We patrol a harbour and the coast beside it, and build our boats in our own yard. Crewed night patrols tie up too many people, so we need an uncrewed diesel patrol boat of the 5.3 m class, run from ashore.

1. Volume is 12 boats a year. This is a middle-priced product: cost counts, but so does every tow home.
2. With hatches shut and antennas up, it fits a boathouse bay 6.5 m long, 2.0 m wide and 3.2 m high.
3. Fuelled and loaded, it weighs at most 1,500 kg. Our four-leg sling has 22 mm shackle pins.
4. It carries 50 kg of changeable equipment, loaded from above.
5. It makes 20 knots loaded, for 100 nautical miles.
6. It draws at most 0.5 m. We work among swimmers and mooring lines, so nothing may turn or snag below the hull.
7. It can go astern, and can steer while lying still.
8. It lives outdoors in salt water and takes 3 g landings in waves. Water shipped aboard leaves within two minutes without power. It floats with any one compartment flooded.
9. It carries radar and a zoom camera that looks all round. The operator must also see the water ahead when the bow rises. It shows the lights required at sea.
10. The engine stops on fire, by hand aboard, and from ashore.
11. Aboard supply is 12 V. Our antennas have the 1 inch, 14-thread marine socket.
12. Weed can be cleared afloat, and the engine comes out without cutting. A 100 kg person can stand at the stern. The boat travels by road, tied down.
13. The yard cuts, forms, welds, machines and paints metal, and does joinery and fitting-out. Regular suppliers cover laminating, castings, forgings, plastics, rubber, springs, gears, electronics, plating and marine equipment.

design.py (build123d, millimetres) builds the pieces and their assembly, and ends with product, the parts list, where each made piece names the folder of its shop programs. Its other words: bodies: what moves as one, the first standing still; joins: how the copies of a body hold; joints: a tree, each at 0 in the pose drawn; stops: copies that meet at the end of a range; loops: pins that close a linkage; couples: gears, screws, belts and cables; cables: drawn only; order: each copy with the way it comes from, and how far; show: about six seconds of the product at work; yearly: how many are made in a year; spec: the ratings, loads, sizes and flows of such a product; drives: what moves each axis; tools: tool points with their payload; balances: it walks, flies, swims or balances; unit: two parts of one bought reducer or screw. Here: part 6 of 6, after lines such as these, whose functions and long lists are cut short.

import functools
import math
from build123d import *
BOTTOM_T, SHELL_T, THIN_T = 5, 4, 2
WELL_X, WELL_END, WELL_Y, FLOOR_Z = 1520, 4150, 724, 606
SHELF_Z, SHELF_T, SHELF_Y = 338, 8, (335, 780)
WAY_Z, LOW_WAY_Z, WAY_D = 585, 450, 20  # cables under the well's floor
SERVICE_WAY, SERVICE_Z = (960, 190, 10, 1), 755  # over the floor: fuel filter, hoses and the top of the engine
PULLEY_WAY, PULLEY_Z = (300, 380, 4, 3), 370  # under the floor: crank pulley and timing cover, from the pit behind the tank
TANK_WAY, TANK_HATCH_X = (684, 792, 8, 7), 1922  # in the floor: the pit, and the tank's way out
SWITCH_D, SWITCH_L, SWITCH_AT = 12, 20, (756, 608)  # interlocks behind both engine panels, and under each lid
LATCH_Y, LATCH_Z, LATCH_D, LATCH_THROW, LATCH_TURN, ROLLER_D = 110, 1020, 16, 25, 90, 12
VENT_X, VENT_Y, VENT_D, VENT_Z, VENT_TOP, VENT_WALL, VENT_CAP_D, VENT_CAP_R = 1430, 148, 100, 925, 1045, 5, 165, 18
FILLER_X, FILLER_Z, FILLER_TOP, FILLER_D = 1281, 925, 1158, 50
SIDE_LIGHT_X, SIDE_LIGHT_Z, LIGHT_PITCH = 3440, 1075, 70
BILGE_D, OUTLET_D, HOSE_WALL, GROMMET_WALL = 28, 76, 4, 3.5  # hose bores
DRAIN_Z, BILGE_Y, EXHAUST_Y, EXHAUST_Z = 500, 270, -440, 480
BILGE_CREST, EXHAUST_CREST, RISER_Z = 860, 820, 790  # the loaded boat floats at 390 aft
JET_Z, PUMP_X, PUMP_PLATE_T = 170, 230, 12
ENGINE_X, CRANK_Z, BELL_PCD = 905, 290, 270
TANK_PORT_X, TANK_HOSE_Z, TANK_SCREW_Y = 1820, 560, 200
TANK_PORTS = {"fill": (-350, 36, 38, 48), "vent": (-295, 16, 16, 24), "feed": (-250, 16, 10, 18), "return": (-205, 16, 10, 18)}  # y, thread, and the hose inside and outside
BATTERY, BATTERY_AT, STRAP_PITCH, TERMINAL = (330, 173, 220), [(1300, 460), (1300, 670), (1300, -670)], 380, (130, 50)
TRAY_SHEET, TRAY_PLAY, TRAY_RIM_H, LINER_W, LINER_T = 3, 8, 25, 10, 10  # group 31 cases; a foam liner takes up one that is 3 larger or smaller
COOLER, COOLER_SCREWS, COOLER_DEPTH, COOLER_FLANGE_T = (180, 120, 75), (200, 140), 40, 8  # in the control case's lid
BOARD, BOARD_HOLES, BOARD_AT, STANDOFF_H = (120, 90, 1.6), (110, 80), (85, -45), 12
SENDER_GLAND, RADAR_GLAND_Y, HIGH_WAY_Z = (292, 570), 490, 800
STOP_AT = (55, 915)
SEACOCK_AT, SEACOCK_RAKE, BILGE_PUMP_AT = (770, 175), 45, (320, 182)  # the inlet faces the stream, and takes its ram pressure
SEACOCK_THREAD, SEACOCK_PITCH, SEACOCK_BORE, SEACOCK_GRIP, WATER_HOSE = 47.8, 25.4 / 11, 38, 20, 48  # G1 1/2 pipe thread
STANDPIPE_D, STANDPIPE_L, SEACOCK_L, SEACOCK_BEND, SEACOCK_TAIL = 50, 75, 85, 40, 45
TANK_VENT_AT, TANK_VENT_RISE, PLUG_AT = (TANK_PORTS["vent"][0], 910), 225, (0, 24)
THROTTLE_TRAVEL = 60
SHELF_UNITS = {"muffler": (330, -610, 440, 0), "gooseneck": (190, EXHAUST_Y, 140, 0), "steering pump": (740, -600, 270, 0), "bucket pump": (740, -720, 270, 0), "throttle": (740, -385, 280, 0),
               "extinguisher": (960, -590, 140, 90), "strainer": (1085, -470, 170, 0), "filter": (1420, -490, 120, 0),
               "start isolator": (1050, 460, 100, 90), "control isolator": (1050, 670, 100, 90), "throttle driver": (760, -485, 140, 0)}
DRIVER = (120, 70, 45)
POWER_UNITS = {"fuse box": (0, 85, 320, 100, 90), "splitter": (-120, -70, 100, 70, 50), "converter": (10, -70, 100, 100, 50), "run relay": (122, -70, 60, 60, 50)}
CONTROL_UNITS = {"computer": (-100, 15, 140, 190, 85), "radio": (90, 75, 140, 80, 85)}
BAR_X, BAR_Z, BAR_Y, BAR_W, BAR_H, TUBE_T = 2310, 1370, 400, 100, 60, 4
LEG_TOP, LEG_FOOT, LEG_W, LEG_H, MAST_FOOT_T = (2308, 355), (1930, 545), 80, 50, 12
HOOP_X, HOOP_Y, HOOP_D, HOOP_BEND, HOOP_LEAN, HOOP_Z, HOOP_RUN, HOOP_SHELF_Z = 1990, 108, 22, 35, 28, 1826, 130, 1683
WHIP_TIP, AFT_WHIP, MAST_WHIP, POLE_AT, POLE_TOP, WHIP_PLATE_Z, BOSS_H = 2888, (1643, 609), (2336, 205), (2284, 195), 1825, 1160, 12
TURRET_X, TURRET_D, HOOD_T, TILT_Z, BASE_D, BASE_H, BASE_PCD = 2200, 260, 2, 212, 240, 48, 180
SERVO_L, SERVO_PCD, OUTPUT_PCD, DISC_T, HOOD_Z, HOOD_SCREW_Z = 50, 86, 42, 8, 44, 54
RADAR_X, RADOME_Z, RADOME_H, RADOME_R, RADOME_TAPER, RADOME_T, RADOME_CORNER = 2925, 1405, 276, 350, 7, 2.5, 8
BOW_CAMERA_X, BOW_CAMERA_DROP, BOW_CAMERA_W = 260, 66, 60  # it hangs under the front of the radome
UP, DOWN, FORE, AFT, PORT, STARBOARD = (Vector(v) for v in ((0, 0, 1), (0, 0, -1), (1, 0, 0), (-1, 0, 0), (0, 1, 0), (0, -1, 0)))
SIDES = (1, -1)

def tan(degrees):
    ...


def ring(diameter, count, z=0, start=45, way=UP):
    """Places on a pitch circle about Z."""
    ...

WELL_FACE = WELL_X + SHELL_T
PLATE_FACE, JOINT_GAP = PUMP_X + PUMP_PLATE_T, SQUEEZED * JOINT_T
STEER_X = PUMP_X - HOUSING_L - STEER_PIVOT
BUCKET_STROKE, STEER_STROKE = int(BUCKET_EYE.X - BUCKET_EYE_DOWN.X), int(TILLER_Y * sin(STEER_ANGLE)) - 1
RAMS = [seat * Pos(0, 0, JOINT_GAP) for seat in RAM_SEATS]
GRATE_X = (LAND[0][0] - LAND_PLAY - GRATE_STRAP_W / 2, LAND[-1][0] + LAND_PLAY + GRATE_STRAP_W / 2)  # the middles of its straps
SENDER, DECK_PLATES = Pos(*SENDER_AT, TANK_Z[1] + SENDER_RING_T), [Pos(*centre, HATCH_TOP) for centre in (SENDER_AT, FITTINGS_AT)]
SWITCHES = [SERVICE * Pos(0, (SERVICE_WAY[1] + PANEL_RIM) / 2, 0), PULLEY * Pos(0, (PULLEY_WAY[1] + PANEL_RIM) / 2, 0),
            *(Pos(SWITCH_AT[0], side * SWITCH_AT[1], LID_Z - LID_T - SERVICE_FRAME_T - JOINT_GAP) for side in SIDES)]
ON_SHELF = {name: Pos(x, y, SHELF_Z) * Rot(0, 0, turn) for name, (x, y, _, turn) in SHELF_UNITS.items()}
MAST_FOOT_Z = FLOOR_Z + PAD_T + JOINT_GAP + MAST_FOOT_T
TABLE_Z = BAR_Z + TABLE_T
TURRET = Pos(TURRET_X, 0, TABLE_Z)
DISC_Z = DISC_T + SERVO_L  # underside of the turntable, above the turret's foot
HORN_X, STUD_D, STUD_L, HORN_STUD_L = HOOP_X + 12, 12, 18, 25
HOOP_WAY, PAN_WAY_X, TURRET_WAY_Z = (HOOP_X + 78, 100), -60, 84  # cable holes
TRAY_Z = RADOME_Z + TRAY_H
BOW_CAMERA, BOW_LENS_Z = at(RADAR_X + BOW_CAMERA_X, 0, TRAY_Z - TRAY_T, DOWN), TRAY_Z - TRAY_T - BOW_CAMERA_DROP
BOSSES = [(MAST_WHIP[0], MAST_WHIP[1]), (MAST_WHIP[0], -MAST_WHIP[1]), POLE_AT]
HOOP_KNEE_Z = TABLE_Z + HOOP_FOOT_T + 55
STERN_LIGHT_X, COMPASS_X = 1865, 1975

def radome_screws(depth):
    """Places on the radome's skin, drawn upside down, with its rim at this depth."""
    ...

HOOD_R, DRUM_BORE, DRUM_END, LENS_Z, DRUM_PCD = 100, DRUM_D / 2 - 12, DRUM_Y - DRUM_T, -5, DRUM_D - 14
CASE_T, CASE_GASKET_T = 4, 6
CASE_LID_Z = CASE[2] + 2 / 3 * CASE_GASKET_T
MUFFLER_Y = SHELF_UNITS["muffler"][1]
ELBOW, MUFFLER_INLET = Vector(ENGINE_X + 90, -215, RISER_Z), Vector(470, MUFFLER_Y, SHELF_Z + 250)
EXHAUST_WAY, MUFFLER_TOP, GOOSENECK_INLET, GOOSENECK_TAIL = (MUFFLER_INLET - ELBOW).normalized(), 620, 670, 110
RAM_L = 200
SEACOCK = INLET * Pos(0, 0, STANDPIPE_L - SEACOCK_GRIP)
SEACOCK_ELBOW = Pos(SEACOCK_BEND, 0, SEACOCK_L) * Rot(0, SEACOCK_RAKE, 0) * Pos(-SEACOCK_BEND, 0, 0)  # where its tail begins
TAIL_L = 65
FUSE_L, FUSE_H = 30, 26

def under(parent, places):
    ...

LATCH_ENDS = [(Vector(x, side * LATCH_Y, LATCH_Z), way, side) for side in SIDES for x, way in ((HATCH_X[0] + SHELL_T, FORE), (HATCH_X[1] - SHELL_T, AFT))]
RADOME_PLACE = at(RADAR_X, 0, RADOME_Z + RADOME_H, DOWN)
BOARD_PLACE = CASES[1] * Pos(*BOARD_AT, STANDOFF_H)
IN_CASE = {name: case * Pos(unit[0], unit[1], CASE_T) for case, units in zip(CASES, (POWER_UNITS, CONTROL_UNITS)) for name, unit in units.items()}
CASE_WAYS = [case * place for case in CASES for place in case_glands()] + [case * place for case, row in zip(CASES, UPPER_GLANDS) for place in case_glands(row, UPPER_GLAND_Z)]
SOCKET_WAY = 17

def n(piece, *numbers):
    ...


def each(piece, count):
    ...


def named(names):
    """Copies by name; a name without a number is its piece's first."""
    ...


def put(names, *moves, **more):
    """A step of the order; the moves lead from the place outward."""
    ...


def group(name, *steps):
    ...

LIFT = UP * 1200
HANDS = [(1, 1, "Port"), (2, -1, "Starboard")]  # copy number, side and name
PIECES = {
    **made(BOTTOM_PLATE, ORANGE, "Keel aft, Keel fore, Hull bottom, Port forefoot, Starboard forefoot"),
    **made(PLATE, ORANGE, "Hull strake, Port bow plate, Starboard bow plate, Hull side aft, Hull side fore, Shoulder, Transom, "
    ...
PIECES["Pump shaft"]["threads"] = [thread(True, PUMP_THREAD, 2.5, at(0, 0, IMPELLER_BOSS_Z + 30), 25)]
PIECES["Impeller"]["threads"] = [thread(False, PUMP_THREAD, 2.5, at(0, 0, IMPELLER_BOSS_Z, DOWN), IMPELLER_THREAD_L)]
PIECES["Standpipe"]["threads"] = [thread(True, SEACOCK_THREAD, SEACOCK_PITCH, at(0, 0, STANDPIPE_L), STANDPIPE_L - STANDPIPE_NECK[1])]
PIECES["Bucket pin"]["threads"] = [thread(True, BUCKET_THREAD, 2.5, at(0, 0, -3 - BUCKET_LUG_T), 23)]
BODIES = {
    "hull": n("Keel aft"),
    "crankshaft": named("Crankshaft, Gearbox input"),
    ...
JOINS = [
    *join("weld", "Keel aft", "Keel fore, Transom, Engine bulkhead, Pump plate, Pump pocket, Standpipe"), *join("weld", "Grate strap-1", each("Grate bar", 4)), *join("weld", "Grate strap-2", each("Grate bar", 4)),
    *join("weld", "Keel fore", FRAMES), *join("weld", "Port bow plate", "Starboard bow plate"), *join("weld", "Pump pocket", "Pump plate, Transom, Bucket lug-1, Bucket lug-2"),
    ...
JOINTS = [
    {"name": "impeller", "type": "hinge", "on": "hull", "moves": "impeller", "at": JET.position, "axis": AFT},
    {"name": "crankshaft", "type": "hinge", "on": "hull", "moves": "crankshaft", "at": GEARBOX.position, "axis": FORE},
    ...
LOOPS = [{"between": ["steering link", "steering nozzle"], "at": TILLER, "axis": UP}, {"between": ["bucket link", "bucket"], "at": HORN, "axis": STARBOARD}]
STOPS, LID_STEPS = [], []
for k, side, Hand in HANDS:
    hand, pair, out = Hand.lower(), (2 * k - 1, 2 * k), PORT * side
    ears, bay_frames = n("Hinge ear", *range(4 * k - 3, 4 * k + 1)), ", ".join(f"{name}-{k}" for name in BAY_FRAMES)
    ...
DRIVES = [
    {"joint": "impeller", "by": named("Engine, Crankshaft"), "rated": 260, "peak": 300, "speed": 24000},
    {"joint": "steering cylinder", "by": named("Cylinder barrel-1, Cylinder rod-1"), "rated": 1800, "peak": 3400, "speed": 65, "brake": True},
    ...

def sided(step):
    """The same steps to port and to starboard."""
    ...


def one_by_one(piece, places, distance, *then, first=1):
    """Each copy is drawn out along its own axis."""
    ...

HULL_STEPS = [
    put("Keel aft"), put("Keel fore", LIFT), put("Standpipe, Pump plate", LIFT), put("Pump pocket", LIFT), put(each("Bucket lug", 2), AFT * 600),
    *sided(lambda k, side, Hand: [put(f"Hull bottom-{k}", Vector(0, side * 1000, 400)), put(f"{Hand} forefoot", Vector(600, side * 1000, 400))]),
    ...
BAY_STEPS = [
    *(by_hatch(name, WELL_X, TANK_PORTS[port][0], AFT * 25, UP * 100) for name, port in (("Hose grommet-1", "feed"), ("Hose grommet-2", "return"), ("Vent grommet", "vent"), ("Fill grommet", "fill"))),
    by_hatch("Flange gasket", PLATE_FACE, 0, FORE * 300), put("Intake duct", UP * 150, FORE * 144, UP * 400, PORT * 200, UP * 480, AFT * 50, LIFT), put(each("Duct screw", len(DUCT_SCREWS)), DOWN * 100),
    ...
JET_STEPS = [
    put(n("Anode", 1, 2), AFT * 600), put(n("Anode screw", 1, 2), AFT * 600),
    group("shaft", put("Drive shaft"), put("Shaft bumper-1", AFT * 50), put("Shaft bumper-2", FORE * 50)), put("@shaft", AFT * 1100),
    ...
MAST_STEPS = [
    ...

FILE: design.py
    put("Drain plug", FORE * 80, LIFT), put("Interlock switch-2", FORE * 100, LIFT), put("Lower service gasket", FORE * 80, LIFT), put("Lower service panel", FORE * 80, LIFT), put(each("Lower service screw", 2 * sum(PULLEY_WAY[2:])), FORE * 80, LIFT),
    put("Interlock switch-1", FORE * 100, LIFT), put(n("Interlock switch", 3, 4), LIFT), put("Service gasket", FORE * 100, LIFT), put("Service panel", FORE * 100, LIFT), put(each("Service screw", 2 * sum(SERVICE_WAY[2:])), FORE * 100, LIFT),
    put("Tank hatch gasket", LIFT), put("Tank hatch", LIFT), put(each("Tank hatch screw", 2 * sum(TANK_WAY[2:])), LIFT), put(each("Deck plate", 2), LIFT), put(each("Deck plate screw", 12), LIFT),
    put(each("Trunk drain", 2), DOWN * 20, FORE * 180, LIFT), put("Cable grommet-5", FORE * 200, LIFT),
    group("mast", put("Crossbar"), put("Port mast leg, Starboard mast leg", DOWN * 200), put(each("Mast foot", 2), DOWN * 200), put("Crossbar cap-1", PORT * 100), put("Crossbar cap-2", STARBOARD * 100),
          put([*each("Antenna boss", 3), "Mast table"], UP * 200), put("Aft table skirt", AFT * 400), put("Fore table skirt", FORE * 400), put("Cable grommet-3", AFT * 40, DOWN * 200)),
    put(each("Mast gasket", 2), LIFT), put("@mast", LIFT), put(each("Mast screw", 8), LIFT),
    put("Turret base", LIFT), put([*each("Turret screw", 4), "Turret seal"], LIFT), put("Slip ring, Slip ring rotor", LIFT), put("Servo case-1, Servo output-1", LIFT), put(each("Servo screw", 4), LIFT),
    put("Turntable", LIFT), put(each("Output screw", 4), LIFT),
    group("camera", put("Servo cheek"), put("Servo case-2, Servo output-2", STARBOARD * 200), put(n("Servo screw", 5, 6, 7, 8), STARBOARD * 200), put("Camera drum", STARBOARD * 200), put("Drum cable seal", STARBOARD * 200),
          put(n("Output screw", 5, 6, 7, 8), STARBOARD * 200), put("Zoom camera", STARBOARD * 200), put(each("Camera screw", 2), PORT * 200), put("Camera window", FORE * 100),
          group("drum lid", put("Drum lid"), put("Drum O-ring", PORT * 100)), put("@drum lid", STARBOARD * 100), put(each("Drum screw", 4), STARBOARD * 100),
          group("idler", put("Idler cheek"), put("Pivot bush", PORT * 50)), put("@idler", STARBOARD * 100), put("Pivot screw", STARBOARD * 100)),
    put("@camera", LIFT), put(each("Cheek screw", 4), LIFT), put("Turret hood", LIFT), *one_by_one("Hood screw", ring(TURRET_D, 4, way=FORE), 100, LIFT),
    group("hoop", put("Hoop foot"), put("Hoop", UP * 200), put("Hoop shelf", FORE * 300)), put("@hoop", LIFT), put(each("Hoop screw", 4), UP * 100, FORE * 20, UP * 100, AFT * 400, LIFT),
    put("Horn", UP * 30, AFT * 400, LIFT), put("Table gland", LIFT), put("Sensor head", LIFT), put("Stern light", LIFT), put(each("Stud nut", 3), DOWN * 60, AFT * 400, LIFT),
    put("Radome tray", LIFT), put("Radar drive, Radar antenna", LIFT), put(each("Radar screw", 4), DOWN * 100, FORE * 600, LIFT),
    put("Bow camera", DOWN * 100, FORE * 400, LIFT), put("Stud nut-4", LIFT), put("Radome", LIFT),
    *one_by_one("Radome screw", under(RADOME_PLACE, radome_screws(RADOME_H)), 50, LIFT),
    put(each("Antenna bush", 5), LIFT), put([*each("Mast whip antenna", 2), *each("Aft whip antenna", 2), "Light pole", "Filler cap", *each("Vent cap", 2)], LIFT), put(each("Vent screw", 2), LIFT),
    put("Emergency stop button, Tank vent", FORE * 100, LIFT),
    *sided(lambda k, side, Hand: [put(f"Side light-{k}", PORT * side * 300), put(n("Side light screw", 2 * k - 1, 2 * k), PORT * side * 300)]),
]
LATCH_STEPS = [step for k, (_, way, _) in enumerate(LATCH_ENDS, 1) for step in (put(f"Latch body-{k}, Latch spindle-{k}, Latch cam-{k}", way * 60, LIFT), put(f"Latch nut-{k}", way * -40, LIFT))]
CAMS_OPEN = {f"Latch cam-{k}": [0, -side * LATCH_THROW, LATCH_THROW] for k, (_, _, side) in enumerate(LATCH_ENDS, 1)}  # where the rollers stand while the lids go on


def cable(d, *corners, finish="black rubber", on="hull", first=None, last=None):
    """A cable or hose in straight runs, bent to 3.3 diameters at each corner."""
    points = [Vector(corner) for corner in corners]
    ways = [(b - a).normalized() for a, b in zip(points, points[1:])]
    through = [[first or on, points[0], ways[0]]]
    for point, before, after in zip(points[1:], ways, ways[1:]):
        back = 3.3 * d * tan(before.get_angle(after) / 2)
        through += [[on, point - before * back, before], [on, point + after * back, after]]
    return {"d": d, "finish": finish, "through": [*through, [last or on, points[-1], ways[-1]]]}


def strand(number, *corners):
    """One of four cables that run side by side."""
    return [Vector(corner) + Vector(((1, 1, 1), (1, -1, -1), (-1, 1, -1), (-1, -1, 1))[number]) * 2.7 for corner in corners]

def face_of(unit, way):
    """A point midway along a side of a unit in one of the cases, 20 above its foot."""
    _, _, length, width, _ = {**POWER_UNITS, **CONTROL_UNITS}[unit]
    return IN_CASE[unit].position + Vector(way.X * length / 2, way.Y * width / 2, 20)


def from_unit(unit, gland, lane, *level):
    """From a unit out through a gland of its case to a lane beside the shelf, and up to a level."""
    x, _, z = CASE_WAYS[gland].position
    return [(x, face_of(unit, STARBOARD).Y, z), (x, lane, z), *((x, lane, height) for height in level)]


def from_upper(unit, gland, lane, *level):
    """The same through a gland of the upper row."""
    x, y, z = CASE_WAYS[gland].position
    return [(x, face_of(unit, STARBOARD).Y, z - 25), (x, y + 50, z), (x, lane, z), *((x, lane, height) for height in level)]


def from_board(terminal, gland, lane, *level):
    x, y, z = CASE_WAYS[gland].position
    plug = (BOARD_PLACE * Pos(terminal, 6 - BOARD[1] / 2, BOARD[2] + 6)).position
    return [plug, plug + STARBOARD * 18, (x, y + 22, z), (x, lane, z), *((x, lane, height) for height in level)]


def up_the_mast(side):
    """Through a gland of the bulkhead, under the floor and up a leg into the crossbar."""
    foot, top = (LEG_FOOT[0], side * LEG_FOOT[1]), (LEG_TOP[0], side * LEG_TOP[1])
    return [(*foot, WAY_Z), (*foot, MAST_FOOT_Z), (*top, BAR_Z - BAR_H), (*top, IN_BAR)]


def into_well(side, lane, x):
    """From a lane over the engine, through the bulkhead's air opening into a trunk."""
    return [(x, lane, HIGH_WAY_Z), (x, side * AFT_WHIP[1], HIGH_WAY_Z), (WELL_X + 30, side * AFT_WHIP[1], HIGH_WAY_Z)]


def fuel_hose(name, *corners, then=()):
    """From its fitting on the tank through the bulkhead, by corners (x, z) in the same plane, and then on."""
    y, _, _, diameter = TANK_PORTS[name]
    return cable(diameter, *((x, y, z) for x, z in ((TANK_PORT_X - TAIL_L, TANK_HOSE_Z), *corners)), *then)


GOOSENECK_X = SHELF_UNITS["gooseneck"][0]
RED, IN_BAR, SOCKET_H, POLE_Z = "red rubber", BAR_Z - BAR_H / 2, BOSS_H + 25, SHELF_Z + TRAY_SHEET + BATTERY[2] + 10
POWER_LANE, RETURN_LANE, MAST_LANE, BOARD_LANE, COAX_LANE, STANDING_LANE = 338, 335, 305, 322, 352, 363  # cable runs beside the port shelf
PLUS, MINUS = ([Vector(x + end * TERMINAL[0], y + TERMINAL[1], POLE_Z) for x, y in BATTERY_AT] for end in (-1, 1))
START, CONTROL, THROTTLE_AT, DRIVER_AT, STEERING_PUMP, BUCKET_PUMP, STRAINER = (
    ON_SHELF[unit].position for unit in ("start isolator", "control isolator", "throttle", "throttle driver", "steering pump", "bucket pump", "strainer"))
FIRE_SWITCH, SEACOCK_END = (ON_SHELF["extinguisher"] * Pos(0, 55, 315)).position, (SEACOCK * SEACOCK_ELBOW * Pos(0, 0, SEACOCK_TAIL)).position
TERMINALS = (-38, -11, 16, 38)  # along the board's edge: supplies and relay; stop button, side lights and sender; mast; extinguisher
TO_MAST = [(1250, MAST_LANE, WAY_Z), (1250, LEG_FOOT[1], WAY_Z), *up_the_mast(1)]
TO_STARBOARD_LEG = [(1120, -LEG_FOOT[1], 720), (1300, -LEG_FOOT[1], WAY_Z + 15), (1420, -LEG_FOOT[1], WAY_Z), *up_the_mast(-1)]
OUT_OF_BAR = (LEG_TOP[0], 0, IN_BAR)
# Beside the tank hatch and outboard of the stringer, then through its lightening hole to the pedestal
TO_PEDESTAL = [(1250, 282, WAY_Z + 25), (1300, RADAR_GLAND_Y, WAY_Z + 25), (1450, RADAR_GLAND_Y, WAY_Z + 10), (1480, RADAR_GLAND_Y, WAY_Z), (1700, RADAR_GLAND_Y, WAY_Z),
               (2100, RADAR_GLAND_Y, LOW_WAY_Z), (2400, RADAR_GLAND_Y, LOW_WAY_Z), (2580, RADAR_GLAND_Y, LOW_WAY_Z - 20), (2580, 250, LOW_WAY_Z - 20), (2750, 0, LOW_WAY_Z), (RADAR_X, 0, LOW_WAY_Z)]
# Electrics
# Start rail: battery 1, 300 A fuse, isolator 1, starter (12 V, 500 A for seconds). The 150 A alternator charges it, and through the splitter the control rail.
# Control rail: batteries 2 and 3, 12 V, a 150 A fuse on each, isolator 2, fuse box. Instrument rail: converter, 24 V 10 A.
# Standing feed: 20 A from battery 2 ahead of the isolator, for the bilge pumps (3.5 A each) and the coils of both isolators.
# Cables of 12 are single cores of 50 mm2, and the run relay's of 10 are 25 mm2. The minus posts are linked, and cabled to the engine block and the fuse box's minus bar;
# every other cable carries its own return, and the hull none.
# Engine: its fuel stop solenoid and its starter's relay are fed by the run relay; the start order and its readings go by a CAN cable from the computer, and the throttle's cable alone sets its speed.
# Gearbox: two solenoids (2 A), each on a switched breaker of the fuse box.
# Steering and bucket pumps (40 A each): each has a 50 A breaker behind the run relay, and a twin cable of 10 mm2, 14 across.
# Throttle (3 A): a 5 A breaker behind the run relay feeds its driver, which reverses the motor and reads the potentiometer by one cable.
# These three drivers hang on the computer's RS-485 bus, as does the fuse box; each cylinder's sensor goes to its pump's driver.
# Pan servo, tilt servo (1.5 A each, own drivers and encoders) and zoom camera: 24 V and data from the computer, the last two through the slip ring.
# Radar (1 A), sensor head (0.3 A) and bow camera (0.2 A): 24 V and Ethernet from the computer. Case cooler (0.5 A): 24 V. Antennas: radio.
# Blowers (3.5 A each): a 10 A breaker behind the run relay. Both blow out; the air comes in by the two trunks.
# Controller board: a 3 A breaker feeds its processor and the stop circuit, and one of 7.5 A its lamps and horn; both are reset from ashore.
# Side lights, stern light, all-round light and horn each have a switch and a self-resetting fuse on the board. Under way: side and all-round. At anchor: all-round. In tow: side and stern.
# Stop: the extinguisher's pressure switch, the deck button, the interlock switches of lids and engine panels, the radio's stop contact and the board's watchdog transistor lie in series with the run relay's coil;
# it cuts engine, blowers, pumps and throttle. The board reads the extinguisher's switch apart, and raises the fire alarm ashore.
# Hoses have two stainless clamps at each end. Cables are clipped every 300 mm, lie in conduit under the well's floor, and are potted where several share a gland or grommet; none of this is drawn
CABLES = [
    # batteries and charging
    *(cable(12, pole + AFT * FUSE_L, (switch.X, pole.Y, POLE_Z), (switch.X, switch.Y, POLE_Z - 90), switch + UP * 80, finish=RED) for pole, switch in zip(PLUS, (START, CONTROL))),
    *(cable(12, poles[2] + UP * top, poles[2] + UP * 170, poles[1] + UP * 170, poles[1] + UP * top, finish=finish) for poles, top, finish in ((PLUS, FUSE_H - 10, RED), (MINUS, 8, "black rubber"))),
    cable(12, MINUS[1] + (0, -9, 4), MINUS[0] + (0, 9, 4)),
    cable(12, *from_upper("fuse box", 21, RETURN_LANE, POLE_Z + 4), (1340, RETURN_LANE, POLE_Z + 4), MINUS[0] + (0, -60, 4), MINUS[0] + (0, -9, 4)),
    cable(6, *from_upper("fuse box", 22, STANDING_LANE, 600), (1100, STANDING_LANE, 600), (1100, PLUS[1].Y - 40, 600), PLUS[1] + (-15, -40, 5), PLUS[1] + (-15, -16, 5), finish=RED),
    *(cable(5, *strand(k, *from_upper("fuse box", 23, STANDING_LANE, 530), (switch.X - 27, STANDING_LANE, 530), (switch.X - 27, switch.Y, 530)), switch + (-25, 0, 50)) for k, switch in enumerate((CONTROL, START))),
    cable(12, MINUS[0] + UP * 8, MINUS[0] + UP * 70, (MINUS[0].X, 115, POLE_Z + 70)),
    cable(12, START + (0, -35, 30), (START.X, 223, SHELF_Z + 30), finish=RED),
    cable(12, *from_unit("fuse box", 4, POWER_LANE, 650), (1395, POWER_LANE, 650), (1395, POWER_LANE, 420), (1395, 250, 420), finish=RED),
    cable(12, *from_unit("fuse box", 5, POWER_LANE, 630), (CONTROL.X, POWER_LANE, 630), (CONTROL.X, 570, 630), (CONTROL.X, 570, SHELF_Z + 35), CONTROL + (0, -35, 35), finish=RED),
    cable(12, *from_unit("fuse box", 6, POWER_LANE, 550), (START.X - 25, POWER_LANE, 550), (START.X - 25, POWER_LANE, SHELF_Z + 25), START + (-25, -24, 25), finish=RED),
    # inside and between the cases
    *(cable(d, face_of(unit, PORT) + FORE * shift, (face_of(unit, PORT).X + shift, *tuple(face_of("fuse box", STARBOARD))[1:]), finish=finish)
      for unit, d, shifts in (("splitter", 12, (-30, 0, 30)), ("converter", 8, (-12, 12)), ("run relay", 10, (-12, 12))) for shift in shifts for finish in [RED if shift <= 0 else "black rubber"]),
    cable(8, *from_unit("fuse box", 8, 345), *from_unit("computer", 9, 345)[::-1]),
    cable(4, face_of("computer", FORE) + (-15, 0, 65), face_of("computer", FORE) + (-15, 0, CASE_LID_Z + THIN_T - COOLER_DEPTH - CASE_T - 20)),
    cable(8, *from_unit("fuse box", 7, 325, 480), *from_board(TERMINALS[0], 13, 325, 480)[::-1]),
    cable(6, face_of("radio", AFT), (face_of("computer", FORE).X, *tuple(face_of("radio", AFT))[1:])),
    cable(4, (BOARD_PLACE * Pos(6 - BOARD[0] / 2, 15, BOARD[2] + 6)).position, (face_of("computer", FORE).X, BOARD_PLACE.position.Y + 15, BOARD_PLACE.position.Z + BOARD[2] + 6)),
    cable(4, (BOARD_PLACE * Pos(0, BOARD[1] / 2 - 6, BOARD[2] + 6)).position, (BOARD_PLACE.position.X, face_of("radio", STARBOARD).Y, BOARD_PLACE.position.Z + BOARD[2] + 6)),
    cable(5, *(CASE_WAYS[SOCKET_WAY].position + step for step in ((0, 18, 0), (0, 50, 0), (0, 110, 30), (-130, 110, 30), (-160, 110, 0), (-182, 110, 0)))),
    # engine bay
    cable(8, *from_unit("fuse box", 3, POWER_LANE, 670), (1250, POWER_LANE, 670), (1250, 85, 670)),
    cable(6, *from_unit("fuse box", 2, POWER_LANE, 690), (1300, POWER_LANE, 690), (1340, POWER_LANE, 860), (VENT_X, POWER_LANE, 860), (VENT_X, VENT_Y + 55, 860)),
    cable(6, *((VENT_X, side * (VENT_Y - 55), 860) for side in SIDES)),
    cable(6, *from_board(TERMINALS[3], 25, 290), (890, 240, 480), (890, -100, 480), (870, -420, 600), FIRE_SWITCH + AFT * 35, FIRE_SWITCH),
    cable(6, *from_unit("fuse box", 0, 300, 300), (BILGE_PUMP_AT[0] + 10, 300, 300), (BILGE_PUMP_AT[0] + 10, BILGE_PUMP_AT[1], 300), (BILGE_PUMP_AT[0] + 10, BILGE_PUMP_AT[1], 115)),
    cable(6, *((BILGE_PUMP_AT[0] - 22, side * (BILGE_PUMP_AT[1] + 5), z) for side, z in ((1, 115), (1, 400), (-1, 400), (-1, 115)))),
    cable(14, *from_unit("fuse box", 1, 270), (290, 240, 433), (290, -290, 433), (565, -290, 433), (565, STEERING_PUMP.Y + 20, 410), STEERING_PUMP + (-115, 20, 72), finish=RED),
    cable(14, *from_upper("fuse box", 19, 220), (250, 100, 485), (250, -310, 485), (565, -310, 485), (565, -600, 470), (565, BUCKET_PUMP.Y, 410), BUCKET_PUMP + (-115, 0, 72), finish=RED),
    cable(8, *from_upper("fuse box", 18, 220), (230, 80, 485), (230, -330, 505), (618, -330, 505), (618, DRIVER_AT.Y, DRIVER_AT.Z + 35), DRIVER_AT + (-DRIVER[0] / 2, 0, 35), finish=RED),
    cable(8, DRIVER_AT + (10, DRIVER[1] / 2, 30), (DRIVER_AT.X + 10, THROTTLE_AT.Y - 28, DRIVER_AT.Z + 30)),
    cable(6, *from_upper("fuse box", 20, 262), (740, 262, 466), (840, 170, 330), (840, 170, CRANK_Z - 20), (840, 125, CRANK_Z - 20)),
    cable(6, *strand(0, *from_upper("computer", 24, 280, 700), (1200, 280, 700), (1200, 120, 700)), (1200, 85, 670)),
    cable(6, STEERING_PUMP + (-75, -45, 60), BUCKET_PUMP + (-75, 45, 60)),
    cable(6, STEERING_PUMP + (-75, 45, 30), STEERING_PUMP + (-75, 62, 30), DRIVER_AT + (-40, -DRIVER[1] / 2 - 18, 30), DRIVER_AT + (-40, -DRIVER[1] / 2, 30)),
    cable(6, *from_unit("computer", 10, -330), DRIVER_AT + (-30, 0, 95), DRIVER_AT + (-30, 0, DRIVER[2])),
    *(cable(5, ram.position + FORE * RAM_L, (x, ram.position.Y, ram.position.Z), (x, -250, SHELF_Z + 22), (x, pump.Y, SHELF_Z + 22), pump + (-115, 0, 22))
      for ram, pump, x in zip(RAMS, (STEERING_PUMP, BUCKET_PUMP), (604, 588))),
    cable(8, THROTTLE_AT + (125, 0, 50), THROTTLE_AT + (260, 0, 50), (1120, -160, 440), (1225, -160, 440), first="throttle rod"),
    cable(4, *strand(0, *from_board(TERMINALS[1], 14, BOARD_LANE, HIGH_WAY_Z), (1200, BOARD_LANE, HIGH_WAY_Z)), (1200, STOP_AT[0], HIGH_WAY_Z + 40), (1340, *STOP_AT), (WELL_FACE - 40, *STOP_AT)),
    cable(6, *strand(1, *from_board(TERMINALS[1], 14, BOARD_LANE, 610), (1330, BOARD_LANE, 610)), (1440, *SENDER_GLAND), (1620, *SENDER_GLAND),
          SENDER.position + (0, 100, 10), SENDER.position + (0, 16, 10)),
    # interlock switches, in series beyond the stop button
    cable(4, SWITCHES[1].position + AFT * SWITCH_L, SWITCHES[1].position + AFT * 42, SWITCHES[0].position + (-42, -3, 0), SWITCHES[0].position + (-SWITCH_L, -3, 0)),
    cable(4, SWITCHES[0].position + (-SWITCH_L, 3, 0), SWITCHES[0].position + (-54, 3, 0), (WELL_FACE - 69, STOP_AT[0] - 4, STOP_AT[1] - 4), (WELL_FACE - 40, STOP_AT[0] - 4, STOP_AT[1] - 4)),
    *(cable(4, switch.position + DOWN * SWITCH_L, (switch.position.X, switch.position.Y, 845), (1165, switch.position.Y, 845), (1165, y, 845), (1340, y, STOP_AT[1] + 4), (WELL_FACE - 40, y, STOP_AT[1] + 4))
      for switch, y in zip(SWITCHES[2:], (STOP_AT[0] + 4, STOP_AT[0] - 4))),
    # well, mast and turret
    *(cable(d, *(Vector(corner) + Vector(1, 1, 1) * shift for corner in (*from_unit("computer", 11, 282, WAY_Z + 25), *TO_PEDESTAL, *top))) for d, shift, top in (
        (8, -1.6, [(RADAR_X, 0, TRAY_Z + 1.6)]), (5, 3, [(RADAR_X, 0, BOW_LENS_Z), (BOW_CAMERA.position.X - BOW_CAMERA_W / 2 - 3, 0, BOW_LENS_Z)]))),
    cable(5, *strand(0, *from_unit("computer", 12, MAST_LANE, WAY_Z), *TO_MAST, OUT_OF_BAR), (TURRET_X, 0, IN_BAR), TURRET.position),
    cable(4, *strand(1, *from_unit("computer", 12, MAST_LANE, WAY_Z), *TO_MAST, OUT_OF_BAR), (TURRET_X + PAN_WAY_X, 0, IN_BAR - 5), TURRET.position + (PAN_WAY_X, 0, 32), TURRET.position + (-36, 0, 32)),
    cable(6, *strand(2, *from_board(TERMINALS[2], 15, MAST_LANE, WAY_Z), *TO_MAST, OUT_OF_BAR), (TURRET_X + 20, 3, IN_BAR - 4), (*HOOP_WAY, IN_BAR - 8), (*HOOP_WAY, TABLE_Z + 45), (HORN_X + 10, 8, TABLE_Z + 40)),
    cable(4, *strand(3, *from_board(TERMINALS[2], 15, MAST_LANE, WAY_Z), *TO_MAST), (*POLE_AT, IN_BAR), (*POLE_AT, BAR_Z + SOCKET_H)),
    cable(6, (HOOP_X + 8, 12, TABLE_Z + 20), (HOOP_X, HOOP_Y - 16, TABLE_Z + 20), (HOOP_X, HOOP_Y - 16, HOOP_KNEE_Z), (STERN_LIGHT_X + 25, HOOP_Y - 16, HOOP_SHELF_Z - 48),
          (STERN_LIGHT_X, 0, HOOP_SHELF_Z - 48), (STERN_LIGHT_X, 0, HOOP_SHELF_Z - STUD_L)),
    cable(5, *strand(2, *from_upper("computer", 24, COAX_LANE, 735), (1120, COAX_LANE, 735), *TO_STARBOARD_LEG), (LEG_TOP[0], 0, IN_BAR + 4), (TURRET_X + 20, -3, IN_BAR + 4), (HOOP_WAY[0], HOOP_WAY[1] - 4, IN_BAR - 6),
          (HOOP_WAY[0], HOOP_WAY[1] - 4, TABLE_Z + 60), (HOOP_X + 6, HOOP_Y - 16, HOOP_KNEE_Z + 10), (STERN_LIGHT_X + 35, HOOP_Y - 16, HOOP_SHELF_Z - 48),
          (COMPASS_X, 0, HOOP_SHELF_Z - 48), (COMPASS_X, 0, HOOP_SHELF_Z - STUD_L)),
    cable(3.5, *(TURRET.position + step for step in ((2, 0, DISC_Z + DISC_T), (2, 0, TURRET_WAY_Z), (10, 70, TURRET_WAY_Z), (10, 70, TILT_Z - 34))), on="turret"),
    cable(3.5, *(TURRET.position + step for step in ((-2, 0, DISC_Z + DISC_T), (-2, 0, TURRET_WAY_Z), (0, 121, TURRET_WAY_Z), (0, 121, TILT_Z), (0, DRUM_END - 6, TILT_Z))), on="turret", last="camera"),
    # hoses
    *(cable(10, pump + (x, 0, 100), (pump.X + x, pump.Y, z), (pump.X + x, ram.position.Y, z), (PLATE_FACE + port, ram.position.Y, z), ram.position + (port, 0, 20))
      for ram, pump, runs in zip(RAMS, (STEERING_PUMP, BUCKET_PUMP), (((-85, 510, 180), (-55, 528, 30)), ((-105, 492, 180), (-38, 546, 30)))) for x, z, port in runs),
    cable(OUTLET_D + 10, ELBOW + EXHAUST_WAY * 100, MUFFLER_INLET - EXHAUST_WAY * 100),
    cable(OUTLET_D + 10, (GOOSENECK_X, MUFFLER_Y, MUFFLER_TOP), (GOOSENECK_X, MUFFLER_Y, GOOSENECK_INLET)),
    cable(OUTLET_D + 10, (GOOSENECK_X - GOOSENECK_TAIL, EXHAUST_Y, EXHAUST_Z), (60, EXHAUST_Y, EXHAUST_Z)),
    fuel_hose("fill", (1400, TANK_HOSE_Z), (1180, 755), then=[(FILLER_X, 0, 765), (FILLER_X, 0, FILLER_Z)]),
    fuel_hose("vent", (1400, TANK_HOSE_Z), (1400, TANK_VENT_AT[1]), (WELL_FACE - 24, TANK_VENT_AT[1])),
    fuel_hose("feed", (1455, TANK_HOSE_Z), (1455, 420), then=[ON_SHELF["filter"].position + (15, 42, 82)]),
    fuel_hose("return", (1455, TANK_HOSE_Z), then=[(1455, -150, 430), (1345, -150, 430)]),
    cable(TANK_PORTS["feed"][3], ON_SHELF["filter"].position + (-28, 35, 82), (1320, -300, 420), (1320, -185, 420)),
    cable(WATER_HOSE, SEACOCK_END, (SEACOCK_END.X, SEACOCK_END.Y, 350), (SEACOCK_END.X, -260, 350), (885, -290, 480), STRAINER + (-50, 49, 142)),
    cable(WATER_HOSE, STRAINER + (24, 66, 142), (1160, -268, 541)),
]
for k, side, Hand in HANDS:
    pump_y, whip = side * BILGE_PUMP_AT[1], (AFT_WHIP[0], side * AFT_WHIP[1])
    CABLES += [
        cable(5, *strand(k - 1, *from_unit("radio", 16, COAX_LANE, 720), (1120, COAX_LANE, 720), *TO_STARBOARD_LEG), (*BOSSES[k - 1], IN_BAR), (*BOSSES[k - 1], BAR_Z + SOCKET_H)),
        cable(5, *strand(k + 1, *from_unit("radio", 16, COAX_LANE, HIGH_WAY_Z), *into_well(side, COAX_LANE, 1220)), (WELL_X + 30, whip[1], 1125), (*whip, 1125), (*whip, WHIP_PLATE_Z + SOCKET_H)),
        cable(4, *strand(4 - k, *from_board(TERMINALS[1], 14, BOARD_LANE, HIGH_WAY_Z + 20), (1180, BOARD_LANE, HIGH_WAY_Z + 20)), *strand(4 - k, *into_well(side, BOARD_LANE, 1240)),
              *((x, side * (WELL_Y - inset), z) for x, inset, z in ((WELL_X + 30, 22, 950), (WELL_X + 30, 22, 1146), (SIDE_LIGHT_X, 10, 1146), (SIDE_LIGHT_X, 25, SIDE_LIGHT_Z), (SIDE_LIGHT_X, 0, SIDE_LIGHT_Z)))),
        cable(BILGE_D + 2 * HOSE_WALL, (BILGE_PUMP_AT[0] + 110, pump_y, 55), (555, pump_y, 55), (555, pump_y, 330),
              *((x, side * BILGE_Y, z) for x, z in ((440, BILGE_CREST), (165, BILGE_CREST), (165, DRAIN_Z), (42, DRAIN_Z)))),
    ]

product = {
    "name": "Uncrewed surface vessel: 5.3 m diesel waterjet patrol boat",
    "yearly": 12,
    "pieces": PIECES,
    "bodies": BODIES,
    "joins": JOINS,
    "joints": JOINTS,
    "loops": LOOPS,
    "stops": STOPS,
    "couples": [{"follows": "crankshaft", "drive": "impeller", "ratio": 1, "between": named("Gearbox input, Gearbox output"), "unit": True}],
    "drives": DRIVES,
    "tools": [{"on": "Well floor-1", "at": [3400, 0, FLOOR_Z], "payload_kg": 50}],
    "balances": True,  # it floats
    "cables": CABLES,
    "order": [*HULL_STEPS, *BAY_STEPS, *JET_STEPS, *MAST_STEPS, *LATCH_STEPS, group("hatch cover", put("Gutter"), put("Strut bar", DOWN * 200), *LID_STEPS),
              put("@hatch cover", LIFT, aside=CAMS_OPEN), put(each("Gutter screw", 2), LIFT), put(each("Hinge pin", 4), FORE * 110, LIFT), put(each("Hinge clip", 4), STARBOARD * 20, LIFT)],
    "show": [
        {"move": {"impeller": 720, "radar": 180, "throttle": THROTTLE_TRAVEL, "steering cylinder": STEER_STROKE - 2, "camera pan": -70, "camera tilt": 20}, "seconds": 1.5},
        {"move": {"impeller": 1440, "radar": 360, "steering cylinder": 2 - STEER_STROKE, "camera pan": -160, "camera tilt": -20}, "seconds": 1.5},
        {"move": {"impeller": 1800, "radar": 540, "throttle": 0, "steering cylinder": 0, "bucket cylinder": BUCKET_STROKE - 2, "camera pan": -110, "camera tilt": 60,
                  **{f"{hand} {end} latch": LATCH_TURN for hand in ("port", "starboard") for end in ("aft", "fore")}}, "seconds": 1.5},
        {"move": {"port lid": 95, "starboard lid": 95}, "seconds": 1.5},
    ],
    "spec": {"grams": 1174000, "size": [5385, 1740, WHIP_TIP], "volts": 12, "use": "boat, outdoor, salt water",
             "hot": {"Exhaust outlet-1": 60},  # the cooling water is mixed into the exhaust
             "flows": [{"of": "water", "bar": 3, "in": [sum(GRATE_X) / 2, 0, 15], "out": [STEER_X, 0, JET_Z], "bore": 20}]},
}
